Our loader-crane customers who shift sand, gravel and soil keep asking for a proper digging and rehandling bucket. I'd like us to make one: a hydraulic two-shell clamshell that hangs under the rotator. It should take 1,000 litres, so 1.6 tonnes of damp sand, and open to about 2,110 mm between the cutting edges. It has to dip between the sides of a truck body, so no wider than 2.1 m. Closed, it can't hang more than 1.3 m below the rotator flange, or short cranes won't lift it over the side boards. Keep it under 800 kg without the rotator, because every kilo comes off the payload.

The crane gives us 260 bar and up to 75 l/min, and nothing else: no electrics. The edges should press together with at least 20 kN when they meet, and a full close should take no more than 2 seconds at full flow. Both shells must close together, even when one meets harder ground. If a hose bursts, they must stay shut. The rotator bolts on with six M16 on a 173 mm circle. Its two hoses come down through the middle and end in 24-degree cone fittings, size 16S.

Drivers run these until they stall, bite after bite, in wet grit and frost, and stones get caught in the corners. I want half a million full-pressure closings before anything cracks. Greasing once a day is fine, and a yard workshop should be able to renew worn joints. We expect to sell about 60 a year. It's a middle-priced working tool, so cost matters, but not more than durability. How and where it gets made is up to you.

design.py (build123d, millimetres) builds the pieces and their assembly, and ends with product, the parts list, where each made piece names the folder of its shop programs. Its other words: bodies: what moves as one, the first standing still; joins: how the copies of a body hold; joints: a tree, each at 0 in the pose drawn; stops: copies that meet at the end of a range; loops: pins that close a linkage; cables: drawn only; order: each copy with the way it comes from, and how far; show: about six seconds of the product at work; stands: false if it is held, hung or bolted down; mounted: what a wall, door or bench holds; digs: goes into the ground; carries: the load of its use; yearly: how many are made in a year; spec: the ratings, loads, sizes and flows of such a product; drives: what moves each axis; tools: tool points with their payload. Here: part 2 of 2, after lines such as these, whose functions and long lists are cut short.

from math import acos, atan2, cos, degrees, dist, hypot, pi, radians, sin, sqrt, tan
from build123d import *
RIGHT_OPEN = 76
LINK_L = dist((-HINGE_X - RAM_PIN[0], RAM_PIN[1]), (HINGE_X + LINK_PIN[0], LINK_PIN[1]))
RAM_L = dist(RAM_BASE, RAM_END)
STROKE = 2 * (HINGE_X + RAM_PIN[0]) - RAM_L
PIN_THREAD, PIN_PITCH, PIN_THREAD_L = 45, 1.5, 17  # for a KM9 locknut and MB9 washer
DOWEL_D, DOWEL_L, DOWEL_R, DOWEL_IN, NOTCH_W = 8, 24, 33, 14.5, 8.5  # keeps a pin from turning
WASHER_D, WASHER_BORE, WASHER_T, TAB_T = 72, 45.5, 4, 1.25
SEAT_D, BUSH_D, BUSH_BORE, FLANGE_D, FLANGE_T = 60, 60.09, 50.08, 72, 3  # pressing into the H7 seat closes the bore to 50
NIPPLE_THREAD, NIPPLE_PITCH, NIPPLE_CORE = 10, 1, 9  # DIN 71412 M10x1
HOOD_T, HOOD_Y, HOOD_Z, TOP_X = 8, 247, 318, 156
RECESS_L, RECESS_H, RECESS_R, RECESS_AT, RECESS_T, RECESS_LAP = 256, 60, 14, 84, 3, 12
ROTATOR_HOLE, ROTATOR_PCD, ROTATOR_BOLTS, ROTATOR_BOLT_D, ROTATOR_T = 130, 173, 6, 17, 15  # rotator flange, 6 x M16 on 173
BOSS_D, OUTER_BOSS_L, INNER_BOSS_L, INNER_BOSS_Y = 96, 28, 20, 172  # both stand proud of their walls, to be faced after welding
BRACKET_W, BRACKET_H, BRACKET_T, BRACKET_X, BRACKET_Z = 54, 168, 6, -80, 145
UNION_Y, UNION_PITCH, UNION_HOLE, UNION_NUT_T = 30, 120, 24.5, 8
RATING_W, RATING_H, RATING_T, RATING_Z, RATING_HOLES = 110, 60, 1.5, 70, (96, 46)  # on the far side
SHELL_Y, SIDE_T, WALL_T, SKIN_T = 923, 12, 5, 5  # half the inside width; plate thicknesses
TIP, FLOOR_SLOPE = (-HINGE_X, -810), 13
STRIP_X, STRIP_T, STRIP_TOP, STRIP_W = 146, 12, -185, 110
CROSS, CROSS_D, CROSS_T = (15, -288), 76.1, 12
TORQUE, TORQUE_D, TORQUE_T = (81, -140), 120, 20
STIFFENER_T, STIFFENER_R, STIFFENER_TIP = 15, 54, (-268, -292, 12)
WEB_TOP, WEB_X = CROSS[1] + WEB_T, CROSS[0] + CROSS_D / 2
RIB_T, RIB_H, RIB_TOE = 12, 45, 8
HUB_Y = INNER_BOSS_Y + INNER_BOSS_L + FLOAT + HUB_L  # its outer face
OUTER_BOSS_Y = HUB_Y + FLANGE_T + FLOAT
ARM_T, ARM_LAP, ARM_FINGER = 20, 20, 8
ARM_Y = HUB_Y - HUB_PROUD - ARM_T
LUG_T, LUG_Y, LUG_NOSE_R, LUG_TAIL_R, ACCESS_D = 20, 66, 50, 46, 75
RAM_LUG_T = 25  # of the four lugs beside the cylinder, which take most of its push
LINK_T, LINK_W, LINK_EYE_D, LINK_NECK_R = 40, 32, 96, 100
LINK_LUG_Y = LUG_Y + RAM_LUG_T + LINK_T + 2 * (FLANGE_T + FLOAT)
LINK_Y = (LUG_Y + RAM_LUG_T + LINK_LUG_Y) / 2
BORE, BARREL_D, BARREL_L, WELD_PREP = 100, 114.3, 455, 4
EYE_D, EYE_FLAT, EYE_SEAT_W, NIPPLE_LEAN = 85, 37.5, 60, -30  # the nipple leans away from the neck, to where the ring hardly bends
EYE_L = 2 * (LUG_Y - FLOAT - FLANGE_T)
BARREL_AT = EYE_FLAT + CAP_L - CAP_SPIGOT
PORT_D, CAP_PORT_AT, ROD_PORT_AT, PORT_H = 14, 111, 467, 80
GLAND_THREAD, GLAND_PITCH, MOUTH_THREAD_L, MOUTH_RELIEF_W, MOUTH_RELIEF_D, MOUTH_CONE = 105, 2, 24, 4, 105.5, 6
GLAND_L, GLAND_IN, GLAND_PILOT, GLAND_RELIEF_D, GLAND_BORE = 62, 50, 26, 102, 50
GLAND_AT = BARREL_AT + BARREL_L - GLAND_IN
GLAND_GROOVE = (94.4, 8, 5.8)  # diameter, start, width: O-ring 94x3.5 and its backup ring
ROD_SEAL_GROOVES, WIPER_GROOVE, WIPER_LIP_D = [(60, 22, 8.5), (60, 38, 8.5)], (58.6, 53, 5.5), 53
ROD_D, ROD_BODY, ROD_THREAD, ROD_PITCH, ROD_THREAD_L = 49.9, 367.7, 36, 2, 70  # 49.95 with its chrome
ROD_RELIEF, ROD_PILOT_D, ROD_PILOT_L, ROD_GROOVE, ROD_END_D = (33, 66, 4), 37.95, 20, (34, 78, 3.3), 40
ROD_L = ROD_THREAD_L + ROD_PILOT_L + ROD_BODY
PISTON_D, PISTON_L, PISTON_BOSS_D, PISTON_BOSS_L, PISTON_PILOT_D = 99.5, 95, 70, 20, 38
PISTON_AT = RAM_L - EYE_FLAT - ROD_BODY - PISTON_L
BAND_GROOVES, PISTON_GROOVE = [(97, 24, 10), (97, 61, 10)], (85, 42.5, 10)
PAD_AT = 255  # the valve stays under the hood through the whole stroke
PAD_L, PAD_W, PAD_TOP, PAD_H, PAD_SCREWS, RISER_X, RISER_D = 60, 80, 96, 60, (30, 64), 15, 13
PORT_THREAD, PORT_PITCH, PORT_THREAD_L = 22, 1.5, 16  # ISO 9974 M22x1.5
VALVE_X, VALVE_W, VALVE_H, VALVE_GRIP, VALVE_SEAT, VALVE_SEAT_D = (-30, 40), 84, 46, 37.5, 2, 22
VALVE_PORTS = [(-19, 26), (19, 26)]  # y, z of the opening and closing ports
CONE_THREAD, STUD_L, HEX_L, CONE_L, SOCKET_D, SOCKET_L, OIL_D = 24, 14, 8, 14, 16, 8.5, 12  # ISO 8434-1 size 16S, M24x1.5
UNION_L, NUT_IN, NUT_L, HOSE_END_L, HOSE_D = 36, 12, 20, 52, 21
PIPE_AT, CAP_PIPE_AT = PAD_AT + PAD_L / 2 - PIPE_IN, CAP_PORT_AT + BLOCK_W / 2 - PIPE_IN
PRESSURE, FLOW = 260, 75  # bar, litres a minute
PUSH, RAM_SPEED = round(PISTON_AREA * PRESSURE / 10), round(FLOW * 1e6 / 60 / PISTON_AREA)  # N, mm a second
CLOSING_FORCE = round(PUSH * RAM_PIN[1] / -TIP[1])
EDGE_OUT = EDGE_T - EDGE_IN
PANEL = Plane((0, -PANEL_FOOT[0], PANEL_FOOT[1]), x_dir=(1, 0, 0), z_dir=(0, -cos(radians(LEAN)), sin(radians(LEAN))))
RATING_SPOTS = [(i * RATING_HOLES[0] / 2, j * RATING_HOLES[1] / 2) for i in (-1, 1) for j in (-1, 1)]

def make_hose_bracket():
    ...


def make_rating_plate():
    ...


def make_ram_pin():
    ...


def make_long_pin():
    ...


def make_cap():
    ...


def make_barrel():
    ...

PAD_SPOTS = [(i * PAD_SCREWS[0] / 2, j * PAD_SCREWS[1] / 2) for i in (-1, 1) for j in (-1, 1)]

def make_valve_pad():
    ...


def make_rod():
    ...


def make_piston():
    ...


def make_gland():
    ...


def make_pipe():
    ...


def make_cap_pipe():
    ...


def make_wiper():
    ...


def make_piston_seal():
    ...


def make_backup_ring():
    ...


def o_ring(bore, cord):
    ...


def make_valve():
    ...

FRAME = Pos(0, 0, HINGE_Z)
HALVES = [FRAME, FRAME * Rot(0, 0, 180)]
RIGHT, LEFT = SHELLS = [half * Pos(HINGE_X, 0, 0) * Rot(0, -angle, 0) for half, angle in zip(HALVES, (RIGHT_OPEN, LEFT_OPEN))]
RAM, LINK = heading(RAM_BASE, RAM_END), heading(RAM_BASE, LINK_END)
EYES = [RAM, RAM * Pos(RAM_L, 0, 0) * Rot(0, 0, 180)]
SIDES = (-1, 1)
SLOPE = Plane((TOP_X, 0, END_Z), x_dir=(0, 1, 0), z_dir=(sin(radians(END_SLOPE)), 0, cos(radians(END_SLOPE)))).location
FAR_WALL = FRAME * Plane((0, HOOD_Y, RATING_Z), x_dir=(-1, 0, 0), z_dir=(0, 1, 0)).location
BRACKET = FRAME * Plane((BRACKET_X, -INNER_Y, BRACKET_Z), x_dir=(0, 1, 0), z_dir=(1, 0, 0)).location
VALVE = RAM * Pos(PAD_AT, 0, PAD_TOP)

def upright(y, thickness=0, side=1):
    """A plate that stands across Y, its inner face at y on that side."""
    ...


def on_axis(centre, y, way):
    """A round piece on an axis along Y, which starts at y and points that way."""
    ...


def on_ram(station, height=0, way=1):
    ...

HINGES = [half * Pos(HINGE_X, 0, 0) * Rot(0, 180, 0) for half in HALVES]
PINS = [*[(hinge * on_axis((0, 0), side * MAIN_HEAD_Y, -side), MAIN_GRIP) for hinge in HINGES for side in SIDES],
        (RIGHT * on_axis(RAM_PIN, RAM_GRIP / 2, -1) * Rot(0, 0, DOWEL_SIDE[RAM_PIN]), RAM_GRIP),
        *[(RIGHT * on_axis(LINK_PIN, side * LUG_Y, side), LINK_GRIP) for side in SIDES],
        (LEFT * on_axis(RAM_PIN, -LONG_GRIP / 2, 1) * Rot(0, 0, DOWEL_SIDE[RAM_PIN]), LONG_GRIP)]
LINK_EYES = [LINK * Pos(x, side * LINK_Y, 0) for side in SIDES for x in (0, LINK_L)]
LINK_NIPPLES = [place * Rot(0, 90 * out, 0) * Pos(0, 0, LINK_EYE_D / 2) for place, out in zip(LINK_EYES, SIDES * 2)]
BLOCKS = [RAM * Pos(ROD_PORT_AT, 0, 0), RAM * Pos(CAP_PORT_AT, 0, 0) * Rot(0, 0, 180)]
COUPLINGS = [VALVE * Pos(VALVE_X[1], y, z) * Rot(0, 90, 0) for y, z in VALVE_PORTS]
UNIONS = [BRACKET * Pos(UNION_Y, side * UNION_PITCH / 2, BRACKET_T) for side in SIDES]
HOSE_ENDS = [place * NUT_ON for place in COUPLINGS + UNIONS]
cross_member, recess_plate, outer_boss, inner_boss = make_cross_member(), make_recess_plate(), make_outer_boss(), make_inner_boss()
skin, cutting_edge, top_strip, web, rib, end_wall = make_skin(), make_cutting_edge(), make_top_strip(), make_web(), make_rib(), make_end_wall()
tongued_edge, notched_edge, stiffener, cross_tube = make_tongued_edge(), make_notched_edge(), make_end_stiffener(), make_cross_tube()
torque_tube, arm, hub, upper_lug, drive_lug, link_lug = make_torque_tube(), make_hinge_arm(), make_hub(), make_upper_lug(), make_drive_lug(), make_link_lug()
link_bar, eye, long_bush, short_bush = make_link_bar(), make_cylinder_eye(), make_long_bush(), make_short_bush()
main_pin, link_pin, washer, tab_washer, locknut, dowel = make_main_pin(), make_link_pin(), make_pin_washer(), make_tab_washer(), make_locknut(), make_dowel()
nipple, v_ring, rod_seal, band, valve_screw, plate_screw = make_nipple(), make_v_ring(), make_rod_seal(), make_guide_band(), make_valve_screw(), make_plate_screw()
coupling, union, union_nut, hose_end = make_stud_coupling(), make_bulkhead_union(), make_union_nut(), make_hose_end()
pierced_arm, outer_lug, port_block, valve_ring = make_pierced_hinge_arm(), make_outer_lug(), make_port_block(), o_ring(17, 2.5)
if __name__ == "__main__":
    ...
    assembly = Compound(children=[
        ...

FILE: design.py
        *[half * PANEL.location * Pos(0, RECESS_AT, -HOOD_T - RECESS_T) * recess_plate for half in HALVES],  # Recess plate
        *[hinge * on_axis((0, 0), side * OUTER_BOSS_Y, side) * outer_boss for hinge in HINGES for side in SIDES],  # Outer boss
        *[hinge * on_axis((0, 0), side * INNER_BOSS_Y, side) * inner_boss for hinge in HINGES for side in SIDES],  # Inner boss
        BRACKET * make_hose_bracket(),  # Hose bracket-1
        FAR_WALL * make_rating_plate(),  # Rating plate-1
        *[FAR_WALL * Pos(x, y, RATING_T) * plate_screw for x, y in RATING_SPOTS],  # Plate screw
        *[shell * upright(0) * skin for shell in SHELLS],  # Skin
        *[shell * Pos(TIP[0], 0, TIP[1]) * Rot(0, -FLOOR_SLOPE, 0) * Pos(0, 0, -EDGE_OUT) * Rot(0, 0, -90) * cutting_edge for shell in SHELLS],  # Cutting edge
        *[shell * Plane.YZ.location * Pos(0, STRIP_TOP - STRIP_W / 2, STRIP_X) * top_strip for shell in SHELLS],  # Top strip
        *[shell * Pos((WEB_X + STRIP_X) / 2, 0, CROSS[1]) * Rot(0, 0, 90) * web for shell in SHELLS],  # Web
        *[shell * upright(RIB_T / 2) * rib for shell in SHELLS],  # Rib
        *[shell * upright(SHELL_Y, WALL_T, side) * end_wall for shell in SHELLS for side in SIDES],  # End wall
        *[shell * upright(SHELL_Y, SIDE_T, 1) * tongued_edge for shell in SHELLS],  # Tongued edge
        *[shell * upright(SHELL_Y, SIDE_T, -1) * notched_edge for shell in SHELLS],  # Notched edge
        *[shell * upright(SHELL_Y - STIFFENER_T, STIFFENER_T, side) * stiffener for shell in SHELLS for side in SIDES],  # End stiffener
        *[shell * on_axis(CROSS, 0, 1) * cross_tube for shell in SHELLS],  # Cross tube
        *[shell * on_axis(TORQUE, 0, 1) * torque_tube for shell in SHELLS],  # Torque tube
        *[RIGHT * upright(ARM_Y, ARM_T, side) * pierced_arm for side in SIDES],  # Pierced hinge arm
        *[LEFT * upright(ARM_Y, ARM_T, side) * arm for side in SIDES],  # Hinge arm
        *[shell * on_axis((0, 0), side * HUB_Y, -side) * hub for shell in SHELLS for side in SIDES],  # Hub
        *[RIGHT * upright(LUG_Y, RAM_LUG_T, side) * drive_lug for side in SIDES],  # Drive lug
        *[RIGHT * upright(LINK_LUG_Y, LUG_T, side) * link_lug for side in SIDES],  # Link lug
        *[LEFT * upright(LUG_Y, RAM_LUG_T, side) * upper_lug for side in SIDES],  # Upper lug
        *[LEFT * upright(LINK_LUG_Y, LUG_T, side) * outer_lug for side in SIDES],  # Outer lug
        *[LINK * upright(LINK_Y - LINK_T / 2, LINK_T, side) * link_bar for side in SIDES],  # Link bar
        *[place * upright(EYE_L / 2) * eye for place in EYES],  # Cylinder eye
        *[shell * on_axis((0, 0), side * (HUB_Y + FLANGE_T), -side) * long_bush for shell in SHELLS for side in SIDES],  # Long bush
        *[place * on_axis((0, 0), side * (EYE_L / 2 + FLANGE_T), -side) * long_bush for place in EYES for side in SIDES],  # Long bush
        *[place * on_axis((0, 0), side * (LINK_T / 2 + FLANGE_T), -side) * short_bush for place in LINK_EYES for side in SIDES],  # Short bush
        *[shell * on_axis((0, 0), side * (INNER_BOSS_Y + INNER_BOSS_L), side) * v_ring for shell in SHELLS for side in SIDES],  # V-ring
        *[place * main_pin for place, _ in PINS[:4]],  # Main pin
        PINS[4][0] * make_ram_pin(),  # Ram pin-1
        *[place * link_pin for place, _ in PINS[5:7]],  # Link pin
        PINS[7][0] * make_long_pin(),  # Long pin-1
        *[place * Pos(DOWEL_R, 0, DOWEL_IN - DOWEL_L) * dowel for place, _ in PINS],  # Dowel
        *[place * Pos(0, 0, grip) * washer for place, grip in PINS],  # Pin washer
        *[place * Pos(0, 0, grip + WASHER_T) * tab_washer for place, grip in PINS],  # Tab washer
        *[place * Pos(0, 0, grip + WASHER_T + TAB_T) * locknut for place, grip in PINS],  # Locknut
        *[place * Pos(0, 0, grip + PIN_THREAD_L) * nipple for place, grip in PINS[:4]],  # Grease nipple
        *[place * Rot(0, NIPPLE_LEAN, 0) * Pos(0, 0, EYE_D / 2) * nipple for place in EYES],  # Grease nipple
        *[place * nipple for place in LINK_NIPPLES],  # Grease nipple
        on_ram(EYE_FLAT) * make_cap(),  # Cap-1
        on_ram(BARREL_AT) * make_barrel(),  # Barrel-1
        RAM * Pos(PAD_AT, 0, 0) * make_valve_pad(),  # Valve pad-1
        *[place * port_block for place in BLOCKS],  # Port block
        on_ram(PIPE_AT, PORT_H) * make_pipe(),  # Pipe-1
        on_ram(CAP_PIPE_AT, PORT_H) * make_cap_pipe(),  # Cap pipe-1
        on_ram(GLAND_AT) * make_gland(),  # Gland-1
        on_ram(GLAND_AT + GLAND_GROOVE[1] + 2.2) * o_ring(94, 3.5),  # Gland O-ring-1
        on_ram(GLAND_AT + sum(GLAND_GROOVE[1:]) - 1.4) * make_backup_ring(),  # Backup ring-1
        *[on_ram(GLAND_AT + start + 0.25) * rod_seal for _, start, _ in ROD_SEAL_GROOVES],  # Rod seal
        on_ram(GLAND_AT + WIPER_GROOVE[1] + 0.1) * make_wiper(),  # Wiper-1
        on_ram(RAM_L - EYE_FLAT - ROD_L) * make_rod(),  # Rod-1
        on_ram(RAM_L - EYE_FLAT - ROD_L + ROD_GROOVE[1] + ROD_GROOVE[2] / 2) * o_ring(34, 2.5),  # Piston O-ring-1
        on_ram(PISTON_AT) * make_piston(),  # Piston-1
        on_ram(PISTON_AT + PISTON_GROOVE[1] + 0.2) * make_piston_seal(),  # Piston seal-1
        *[on_ram(PISTON_AT + start + 0.15) * band for _, start, _ in BAND_GROOVES],  # Guide band
        VALVE * make_valve(),  # Holding valve-1
        *[VALVE * Pos(side * RISER_X, 0, VALVE_SEAT / 2) * valve_ring for side in SIDES],  # Valve O-ring
        *[VALVE * Pos(x, y, VALVE_GRIP) * valve_screw for x, y in PAD_SPOTS],  # Valve screw
        *[place * coupling for place in COUPLINGS],  # Stud coupling
        *[place * union for place in UNIONS],  # Bulkhead union
        *[place * Pos(0, 0, -BRACKET_T - UNION_NUT_T) * union_nut for place in UNIONS],  # Union nut
        *[place * hose_end for place in HOSE_ENDS],  # Hose end
    ])


# ================================================================ Product

S355, WEAR, ALLOY, BRONZE = "structural steel S355", "wear steel 450 HB", "alloy steel 42CrMo4", "phosphor bronze"
SHELL_PAINT, FRAME_PAINT, RAM_PAINT = "#948a8c paint", "#7d7274 paint", "#c9c1b9 paint"


def made(material, finish, *names, **more):
    return {name: {"folder": name.lower().replace(" ", "_"), "material": material, "finish": finish, **more} for name in names}


def thread(male, d, pitch, a, b):
    """A thread along Z from a to b, or between two points."""
    return {"male": male, "d": d, "pitch": pitch, "from": a if isinstance(a, tuple) else (0, 0, a), "to": b if isinstance(b, tuple) else (0, 0, b)}


def bought(name, material, finish, *threads, **more):
    return {"bought": name, "material": material, "finish": finish, **({"threads": list(threads)} if threads else {}), **more}


def n(name, *numbers):
    return [f"{name}-{k}" for k in numbers or (1,)]


def at(place, *point):
    return tuple((place * Pos(*point)).position)


def way(place, *direction):
    return tuple(Vector(at(place, *direction)) - place.position)


def put(copies, direction=None, travel=None, **more):
    return {"put": copies, **({"from": direction, "travel": travel} if direction else {}), **more}


def welds(*pairs):
    """MAG welds, each of the first copies to each of the second. Fillets have a leg of the thinner wall; round the hubs it is 4 outside,
    and 6 inside, short of the V-ring's seat. Lugs and arms are tacked in a fixture, on dummy pins, and get a throat of 8 on both sides
    all round the torque tube, with the toes ground and peened.
    The cylinder's eyes get a throat of 8, and its cap a butt weld through the wall. Welds on barrel and pipes are oil-tight."""
    return [[a, b, "weld"] for first, second in pairs for a in first for b in second]


UP, DOWN, NEAR, FAR = (0, 0, 1), (0, 0, -1), (0, -1, 0), (0, 1, 0)
PIN_NAMES = [*n("Main pin", 1, 2, 3, 4), "Ram pin-1", *n("Link pin", 1, 2), "Long pin-1"]
DOWEL_SEATS = [*n("Outer boss", 1, 2, 3, 4), *n("Drive lug", 2, 1, 2), "Outer lug-1"]
LUGS = [[*n("Drive lug", 1, 2), *n("Link lug", 1, 2)], n("Upper lug", 1, 2) + n("Outer lug", 1, 2)]
ARMS = [n("Pierced hinge arm", 1, 2), n("Hinge arm", 1, 2)]
BUSH_SEATS = [*zip(n("Long bush", *range(1, 9)), n("Hub", 1, 2, 3, 4) + n("Cylinder eye", 1, 1, 2, 2)),
              *zip(n("Short bush", *range(1, 9)), n("Link bar", 1, 1, 1, 1, 2, 2, 2, 2))]


def pin_set(*numbers):
    return [c for k in numbers for c in (PIN_NAMES[k - 1], f"Dowel-{k}", f"Pin washer-{k}", f"Tab washer-{k}", f"Locknut-{k}")]


def pin_steps(k, travel=30):
    place, grip = PINS[k - 1]
    return [put([PIN_NAMES[k - 1]], way(place, 0, 0, -1), grip + PIN_THREAD_L + 1),
            *[put(n(name, k), way(place, 0, 0, 1), travel) for name in ("Pin washer", "Tab washer", "Locknut")]]


def dowel_step(k):
    return put(n("Dowel", k), way(PINS[k - 1][0], 0, 0, -1), 20)


def shell_copies(k):
    singles = ("Skin", "Cutting edge", "Top strip", "Web", "Rib", "Tongued edge", "Notched edge", "Cross tube", "Torque tube")
    pairs = ("End wall", "End stiffener", "Hub", "Long bush", "V-ring")
    return [f"{name}-{k}" for name in singles] + [c for name in pairs for c in n(name, 2 * k - 1, 2 * k)] + ARMS[k - 1] + LUGS[k - 1]


def shell_welds(k):
    ends, sides, arms = (2 * k - 1, 2 * k), n("Notched edge", k) + n("Tongued edge", k), ARMS[k - 1]
    return welds((n("Skin", k), n("Cutting edge", k) + n("Top strip", k) + n("Rib", k) + n("End wall", *ends)),
                 (n("Cutting edge", k), sides + n("Rib", k) + n("End wall", *ends)), (n("Top strip", k), sides + n("Web", k) + arms),
                 (n("Cross tube", k), n("Web", k) + n("End stiffener", *ends) + arms), (n("Web", k), arms),
                 (n("Rib", k), n("Top strip", k) + n("Web", k) + n("Cross tube", k)), (n("Torque tube", k), LUGS[k - 1] + arms),
                 *[pair for e, side, arm in zip(ends, sides, arms) for pair in (([side], n("End wall", e) + n("End stiffener", e)),
                                                                                (n("End wall", e), n("End stiffener", e)), ([arm], n("Hub", e)))])


def shell_steps(k):
    shell, ends = SHELLS[k - 1], list(zip((2 * k - 1, 2 * k), SIDES))
    mouth, inward, out = way(shell, 0, 0, 1), way(shell, -1, 0, 0), {side: way(shell, 0, side, 0) for side in SIDES}
    return [{"group": f"levers {k}", "steps": [
                put(n("Torque tube", k)), *[put([lever], out[side], 200) for lever, side in zip(LUGS[k - 1], SIDES * 2)],
                *[put([arm], out[side], 60) for arm, side in zip(ARMS[k - 1], SIDES)], *[put(n("Hub", e), out[side], 60) for e, side in ends]]},
            {"group": f"cross tube {k}", "steps": [put(n("Cross tube", k)), *[put(n("End stiffener", e), out[side], 40) for e, side in ends]]},
            {"group": f"shell {k}", "steps": [
                put(n("Skin", k)), put(n("Cutting edge", k), inward, 50), put(n("Rib", k), way(shell * Rot(0, -FLOOR_SLOPE, 0), 0, 0, 1), 500), put(n("Top strip", k), mouth, 50),
                *[put(n("End wall", e), out[side], 40) for e, side in ends],
                put(n("Notched edge", k), out[-1], 40), put(n("Tongued edge", k), out[1], 40),
                put([f"@cross tube {k}"], mouth, 250), put(n("Web", k), mouth, 150), put([f"@levers {k}"], mouth, 200),
                *[put(n("Long bush", e), out[side], 50) for e, side in ends], *[put(n("V-ring", e), out[-side], 20) for e, side in ends],
                *[dowel_step(d) for d in ((5, 6, 7), (8,))[k - 1]]]}]


def link_copies(k):
    return n("Link bar", k) + n("Short bush", *range(4 * k - 3, 4 * k + 1)) + n("Grease nipple", 2 * k + 5, 2 * k + 6)


def link_steps(k):
    return {"group": f"link {k}", "steps": [
        put(n("Link bar", k)), put(n("Short bush", 4 * k - 3, 4 * k - 1), NEAR, 30), put(n("Short bush", 4 * k - 2, 4 * k), FAR, 30),
        put(n("Grease nipple", 2 * k + 5), way(LINK, -1, 0, 0), 20), put(n("Grease nipple", 2 * k + 6), way(LINK, 1, 0, 0), 20)]}


OUT, BACK, ABOVE = way(RAM, 1, 0, 0), way(RAM, -1, 0, 0), way(RAM, 0, 0, 1)
RAM_STEPS = [
    {"group": "oil lines", "steps": [
        put(n("Valve pad")), put(n("Pipe"), OUT, 20), put(n("Cap pipe"), BACK, 20), put(n("Port block", 1), OUT, 20), put(n("Port block", 2), BACK, 20)]},
    {"group": "barrel", "steps": [
        put(n("Barrel")), put(["@oil lines"], ABOVE, 30), put(n("Cap"), BACK, 40), put(n("Cylinder eye", 1), BACK, 40),
        put(n("Long bush", 5), way(EYES[0], 0, -1, 0), 50), put(n("Long bush", 6), way(EYES[0], 0, 1, 0), 50)]},
    {"group": "gland", "steps": [
        put(n("Gland")), put(n("Rod seal", 1), OUT, 50), put(n("Rod seal", 2), OUT, 40), put(n("Wiper"), OUT, 20),
        put(n("Backup ring"), BACK, 25), put(n("Gland O-ring"), BACK, 20)]},
    {"group": "piston", "steps": [put(n("Piston")), put(n("Piston seal"), BACK, 60), put(n("Guide band", 1, 2), in_place="wound")]},
    {"group": "rod", "steps": [
        put(n("Rod")), put(n("Cylinder eye", 2), OUT, 40), put(n("Long bush", 7), way(EYES[1], 0, -1, 0), 50), put(n("Long bush", 8), way(EYES[1], 0, 1, 0), 50),
        put(["@gland"], BACK, 460), put(n("Piston O-ring"), BACK, 90), put(["@piston"], BACK, 100)]},
    {"group": "valve", "steps": [
        put(n("Holding valve")), put(n("Valve O-ring", 1, 2), way(RAM, 0, 0, -1), 10), put(n("Stud coupling", 1, 2), OUT, 20)]},
    {"group": "cylinder", "steps": [
        put(["@barrel"]), put(["@rod"], OUT, 450), put(["@valve"], ABOVE, 60),
        put(n("Valve screw", 1, 2, 3, 4), ABOVE, 80), put(n("Hose end", 1, 2), OUT, 20),
        *[put(n("Grease nipple", k), way(place * Rot(0, NIPPLE_LEAN, 0), 0, 0, 1), 20) for k, place in zip((5, 6), EYES)]]}]
FRAME_STEPS = {"group": "frame", "steps": [
    put(n("Hood")), put(n("Rotator plate"), DOWN, 500),
    *[put(n("Recess plate", k), way(half * PANEL.location, 0, 0, -1), 30) for k, half in enumerate(HALVES, 1)],
    put(n("Inner wall", 1, 2), DOWN, 480), put(n("Cross member", 1, 2), DOWN, 480), put(n("Hose bracket"), FAR, 30), put(n("Belly strip", 1, 2), DOWN, 80),
    *[put(copies, way(half * SLOPE, 0, 0, 1), 40) for k, half in enumerate(HALVES, 1) for copies in (n("End strip", 2 * k - 1, 2 * k), n("End plate", k))],
    put(n("Cheek", 1), NEAR, 30), put(n("Cheek", 2), FAR, 30), put(n("Outer boss", 1, 4), NEAR, 40), put(n("Outer boss", 2, 3), FAR, 40),
    put(n("Inner boss", 1, 4), FAR, 40), put(n("Inner boss", 2, 3), NEAR, 40), *[dowel_step(k) for k in (1, 2, 3, 4)],
    put(n("Rating plate"), FAR, 20), put(n("Plate screw", 1, 2, 3, 4), FAR, 20),
    put(n("Bulkhead union", 1, 2), (1, 0, 0), 40), put(n("Union nut", 1, 2), (-1, 0, 0), 30), put(n("Hose end", 3, 4), (1, 0, 0), 20)]}
FRAME_WELDS = welds(
    (n("Hood"), n("Rotator plate") + n("Inner wall", 1, 2) + n("Cheek", 1, 2) + n("End plate", 1, 2) + n("End strip", 1, 2, 3, 4)
     + n("Belly strip", 1, 2) + n("Recess plate", 1, 2) + n("Outer boss", 1, 2, 3, 4)),
    (n("Inner wall", 1, 2), n("Cross member", 1, 2) + n("End plate", 1, 2)), (n("Rotator plate"), n("Cross member", 1, 2) + n("End plate", 1, 2)),
    (n("Inner wall", 1), n("Inner boss", 1, 4) + n("End strip", 1, 4) + n("Belly strip", 1) + n("Hose bracket")),
    (n("Inner wall", 2), n("Inner boss", 2, 3) + n("End strip", 2, 3) + n("Belly strip", 2)),
    (n("Cheek", 1), n("Outer boss", 1, 4)), (n("Cheek", 2), n("Outer boss", 2, 3)))
LEG_X = 60  # straight legs of 70 at the unions let the loop roll back 63 as the barrel travels 126


def hose(k):
    start, end = at(HOSE_ENDS[k], 0, 0, HOSE_END_L), at(HOSE_ENDS[k + 2], 0, 0, HOSE_END_L)
    span = dist(start[1:], end[1:])  # over twice the hose's least bend radius of 70, which holds for the inside of the bend
    apex, across = (LEG_X + span / 2, (start[1] + end[1]) / 2, (start[2] + end[2]) / 2), (0, (end[1] - start[1]) / span, (end[2] - start[2]) / span)
    return {"d": HOSE_D, "finish": "black rubber",
            "through": [["barrel", start, OUT], ["barrel", (LEG_X, *start[1:]), OUT], ["frame", apex, across],
                        ["frame", (LEG_X, *end[1:]), (-1, 0, 0)], ["frame", end, (-1, 0, 0)]]}


product = {
    "name": "Hydraulic clamshell bucket for loader cranes, 1000 litres",
    "yearly": 60,
    "pieces": {
        **made(S355, FRAME_PAINT, "Hood", "Rotator plate", "Inner wall", "Cheek", "End plate", "End strip", "Belly strip", "Cross member", "Recess plate",
               "Hose bracket", "Outer boss", "Inner boss", "Link bar"),
        **made(WEAR, SHELL_PAINT, "Skin", "Cutting edge", "End wall", "Tongued edge", "Notched edge", "Rib"),
        # The stalled ram puts 154 MPa into the torque tubes at their welds, and up to 184 into the cut edges of the lugs
        **made(S355, SHELL_PAINT, "Hinge arm", "Pierced hinge arm", "Upper lug", "Outer lug", "Drive lug", "Link lug", "Torque tube", "Top strip", "Web", "End stiffener",
               "Cross tube", "Hub"),
        **made(S355, RAM_PAINT, "Cap", "Cylinder eye", "Valve pad", "Port block"),
        # Barrel and pipes are this steel as seamless pressure tube, which EN 10305 calls E355
        **made(S355, RAM_PAINT, "Pipe", "Cap pipe"),
        **made(S355, RAM_PAINT, "Barrel", threads=[thread(False, GLAND_THREAD, GLAND_PITCH, BARREL_L - MOUTH_THREAD_L, BARREL_L)]),
        **made("ductile iron", "blackened steel", "Gland", threads=[thread(True, GLAND_THREAD, GLAND_PITCH, GLAND_PILOT, GLAND_IN - MOUTH_RELIEF_W)]),
        **made(S355, "chrome", "Rod", threads=[thread(True, ROD_THREAD, ROD_PITCH, 0, ROD_RELIEF[1])]),
        **made("steel C45", "steel", "Piston", threads=[thread(False, ROD_THREAD, ROD_PITCH, 0, PISTON_L - ROD_PILOT_L)]),
        **made(ALLOY, "zinc steel", "Main pin", "Ram pin", "Link pin", "Long pin"),  # from quenched and tempered bar
        **made(BRONZE, "bronze", "Long bush", "Short bush"),
        **made(S355, "zinc steel", "Pin washer"),
        **made("aluminium 5052-H32", "aluminium", "Rating plate"),
        "Locknut": bought("slotted locknut DIN 981 KM9, M45x1.5", "steel", "zinc steel", thread(False, PIN_THREAD, PIN_PITCH, 0, 10)),
        "Tab washer": bought("tab washer DIN 5406 MB9", "steel", "zinc steel"),
        "Dowel": bought(f"hardened dowel pin ISO 8734 {DOWEL_D}m6x{DOWEL_L}", "bearing steel 100Cr6", "steel"),
        "Grease nipple": bought("grease nipple DIN 71412 A M10x1", "steel", "blackened steel", thread(True, NIPPLE_THREAD, NIPPLE_PITCH, 0, -5.5)),
        "V-ring": bought("V-ring seal V-80A, NBR", "rubber NBR", "black rubber"),
        "Rod seal": bought("U-cup rod seal 50x60x8, polyurethane, 400 bar", "TPU", "blue plastic"),
        "Wiper": bought("wiper seal 50x58.6x5.3, polyurethane", "TPU", "black rubber"),
        "Piston seal": bought("double-acting piston seal 100x85x9.6, polyurethane, 400 bar", "TPU", "blue plastic"),
        "Guide band": bought("guide tape 9.7x1.5, bronze-filled PTFE, cut to length", "PTFE", "brown plastic", flexible=True),
        "Backup ring": bought("backup ring 94.4x100x1.4, polyurethane", "TPU", "white plastic"),
        "Gland O-ring": {"bought": "ORING 94x3.5", "material": "rubber NBR"},
        "Piston O-ring": {"bought": "ORING 34x2.5", "material": "rubber NBR"},
        "Valve O-ring": {"bought": "ORING 17x2.5", "material": "rubber NBR"},
        "Holding valve": bought("pilot-operated check valve with relief, flanged, 350 bar, 120 l/min", "steel", "zinc steel",
                                *[thread(False, PORT_THREAD, PORT_PITCH, (VALVE_X[1], y, z), (VALVE_X[1] - PORT_THREAD_L, y, z)) for y, z in VALVE_PORTS], grams=2000),
        "Valve screw": {"bought": "ISO4762 M8x50", "finish": "zinc steel"},
        "Plate screw": {"bought": "ISO7380 M4x8", "material": "stainless steel 304", "finish": "stainless steel"},
        "Stud coupling": bought("stud coupling ISO 8434-1 16S, M22x1.5 with soft seal, 400 bar", "steel", "zinc steel",
                                thread(True, PORT_THREAD, PORT_PITCH, 0, -STUD_L), thread(True, CONE_THREAD, PORT_PITCH, HEX_L, HEX_L + CONE_L)),
        "Bulkhead union": bought("bulkhead union ISO 8434-1 16S, 400 bar", "steel", "zinc steel",
                                 thread(True, CONE_THREAD, PORT_PITCH, 0, -UNION_L), thread(True, CONE_THREAD, PORT_PITCH, HEX_L, HEX_L + CONE_L)),
        "Union nut": bought("bulkhead locknut ISO 8434-1 16S, M24x1.5", "steel", "zinc steel", thread(False, CONE_THREAD, PORT_PITCH, 0, UNION_NUT_T)),
        "Hose end": bought("swivel hose end DKOS 16S for DN12 compact wire-braid hose, 280 bar, bend radius 70", "steel", "zinc steel",
                           thread(False, CONE_THREAD, PORT_PITCH, 0, NUT_IN)),
    },
    "bodies": {
        "frame": n("Hood"),
        "right shell": shell_copies(1) + pin_set(5, 6, 7),
        "left shell": shell_copies(2) + pin_set(8),
        "near link": link_copies(1),
        "far link": link_copies(2),
        "barrel": [*[f"{name}-1" for name in ("Barrel", "Cap", "Cylinder eye", "Valve pad", "Pipe", "Cap pipe", "Gland", "Gland O-ring", "Backup ring", "Wiper",
                                              "Holding valve")],
                   *[c for name in ("Port block", "Rod seal", "Valve O-ring", "Stud coupling", "Hose end") for c in n(name, 1, 2)],
                   *n("Long bush", 5, 6), *n("Grease nipple", 5), *n("Valve screw", 1, 2, 3, 4)],
        "rod": ["Rod-1", "Cylinder eye-2", "Piston-1", "Piston seal-1", "Piston O-ring-1", *n("Guide band", 1, 2), *n("Long bush", 7, 8), "Grease nipple-6"],
    },
    "joins": [
        *FRAME_WELDS, *shell_welds(1), *shell_welds(2),
        *welds((n("Barrel"), n("Cap") + n("Valve pad") + n("Port block", 1, 2)), (n("Cap"), n("Cylinder eye", 1)), (n("Rod"), n("Cylinder eye", 2)),
               (n("Pipe"), n("Valve pad") + n("Port block", 1)), (n("Cap pipe"), n("Valve pad") + n("Port block", 2))),
        *[[bush, seat, "press"] for bush, seat in BUSH_SEATS],
        *[[f"Dowel-{k}", seat, "press"] for k, seat in enumerate(DOWEL_SEATS, 1)],
        *[[f"V-ring-{k}", f"Hub-{k}", "press"] for k in (1, 2, 3, 4)],  # stretched on and held by their own tension
        ["Piston-1", "Rod-1", "glue"],  # screwed on with retaining compound; gland, valve screws and plate screws get threadlocker
    ],
    # Only the ram has a range: through the loops it swings the right shell by 76 degrees and the left by 73.
    "joints": [
        {"name": "left shell", "type": "hinge", "on": "frame", "moves": "left shell", "at": at(LEFT, 0, 0, 0), "axis": NEAR},
        {"name": "right shell", "type": "hinge", "on": "frame", "moves": "right shell", "at": at(RIGHT, 0, 0, 0), "axis": FAR},
        {"name": "barrel swing", "type": "hinge", "on": "left shell", "moves": "barrel", "at": at(RAM, 0, 0, 0), "axis": FAR},
        {"name": "ram", "type": "slide", "on": "barrel", "moves": "rod", "at": at(RAM, GLAND_AT, 0, 0), "axis": OUT, "range": [0, STROKE]},
        *[{"name": name, "type": "hinge", "on": "left shell", "moves": name, "at": at(LINK, 0, side * LINK_Y, 0), "axis": FAR}
          for name, side in zip(("near link", "far link"), SIDES)],
    ],
    "loops": [{"between": ["rod", "right shell"], "at": at(RAM, RAM_L, 0, 0), "axis": FAR},
              *[{"between": [name, "right shell"], "at": at(LINK, LINK_L, side * LINK_Y, 0), "axis": FAR} for name, side in zip(("near link", "far link"), SIDES)]],
    "stops": [{"joint": "ram", "at": 0, "between": ["Piston-1", "Cap-1"]}, {"joint": "ram", "at": STROKE, "between": n("Cutting edge", 1, 2)}],
    "drives": [{"joint": "ram", "by": ["Barrel-1", "Rod-1"], "rated": PUSH, "peak": PUSH, "speed": RAM_SPEED, "brake": True}],
    "tools": [{"on": "Cutting edge-1", "at": at(RIGHT, TIP[0], 0, TIP[1]), "payload_kg": 1600}],  # a full load of sand
    # Supply: oil from the crane's spool valve, 260 bar and 75 l/min, through the rotator to the two bulkhead unions. There are no electrics;
    # the crane's stop button dumps the supply, and the holding valve then keeps the shells shut.
    # Close: upper union, second hose, check valve, valve pad, cap pipe, port block, cap end; 100 l/min come back this way on opening.
    # Open: lower union, first hose, valve pilot, valve pad, pipe, port block, rod end.
    "cables": [hose(0), hose(1)],
    "order": [
        *shell_steps(1), *shell_steps(2), link_steps(1), link_steps(2), *RAM_STEPS, FRAME_STEPS,
        put(["@shell 1"]), put(["@link 1"], way(LINK, -1, 0, 0), 250), put(["@link 2"], way(LINK, -1, 0, 0), 250), *pin_steps(6), *pin_steps(7),
        put(["@cylinder"], UP, 200), *pin_steps(5), put(["@shell 2"], (-1, 0, 0), 250), *pin_steps(8),
        put(["@frame"], way(FRAME * Rot(0, -12, 0), 0, 0, 1), 450),  # at a slant, so that the left inner boss passes the long pin's nut
        *[step for k in (1, 2, 3, 4) for step in pin_steps(k, 150)],
        put(n("Grease nipple", 1, 4), FAR, 120), put(n("Grease nipple", 2, 3), NEAR, 120),
    ],
    "show": [{"move": {"ram": STROKE}, "seconds": 2}, {"move": {"ram": STROKE}, "seconds": 1}, {"move": {"ram": STROKE / 2}, "seconds": 1.5},
             {"move": {"ram": 0}, "seconds": 1.5}],
    "carries": [{"on": n("Skin", 1, 2), "newtons": 16000}],
    "stands": False,  # at work it hangs; parked, it rests open on its edges
    "mounted": ["Hood-1"],  # six M16 bolts of the rotator, through hood and rotator plate
    "digs": n("Cutting edge", 1, 2),
    "spec": {
        "grams": 697000,
        "size": [None, 2 * (SHELL_Y + SIDE_T), None],
        "mates": [["Hood-1", f"PCD {ROTATOR_PCD}"]],
        "loads": [{"in": "Barrel-1", "bar": PRESSURE},
                  *[{"on": edge, "newtons": CLOSING_FORCE, "way": way(shell, 1, 0, 0)} for edge, shell in zip(n("Cutting edge", 1, 2), SHELLS)]],
        "work": [{"drive": "ram", "by": "fluid", "out": "right shell", "travel": RIGHT_OPEN, "rated": PUSH}],
        # Each flow runs from one of the valve's two couplings to its side of the piston.
        "flows": [{"of": "oil", "bar": PRESSURE, "in": at(coupling, 0, 0, HEX_L), "out": at(RAM, station, 0, (BORE + PISTON_BOSS_D) / 4), "bore": OIL_D - 1}
                  for coupling, station in zip(COUPLINGS, (ROD_PORT_AT, CAP_PORT_AT))],
    },
}
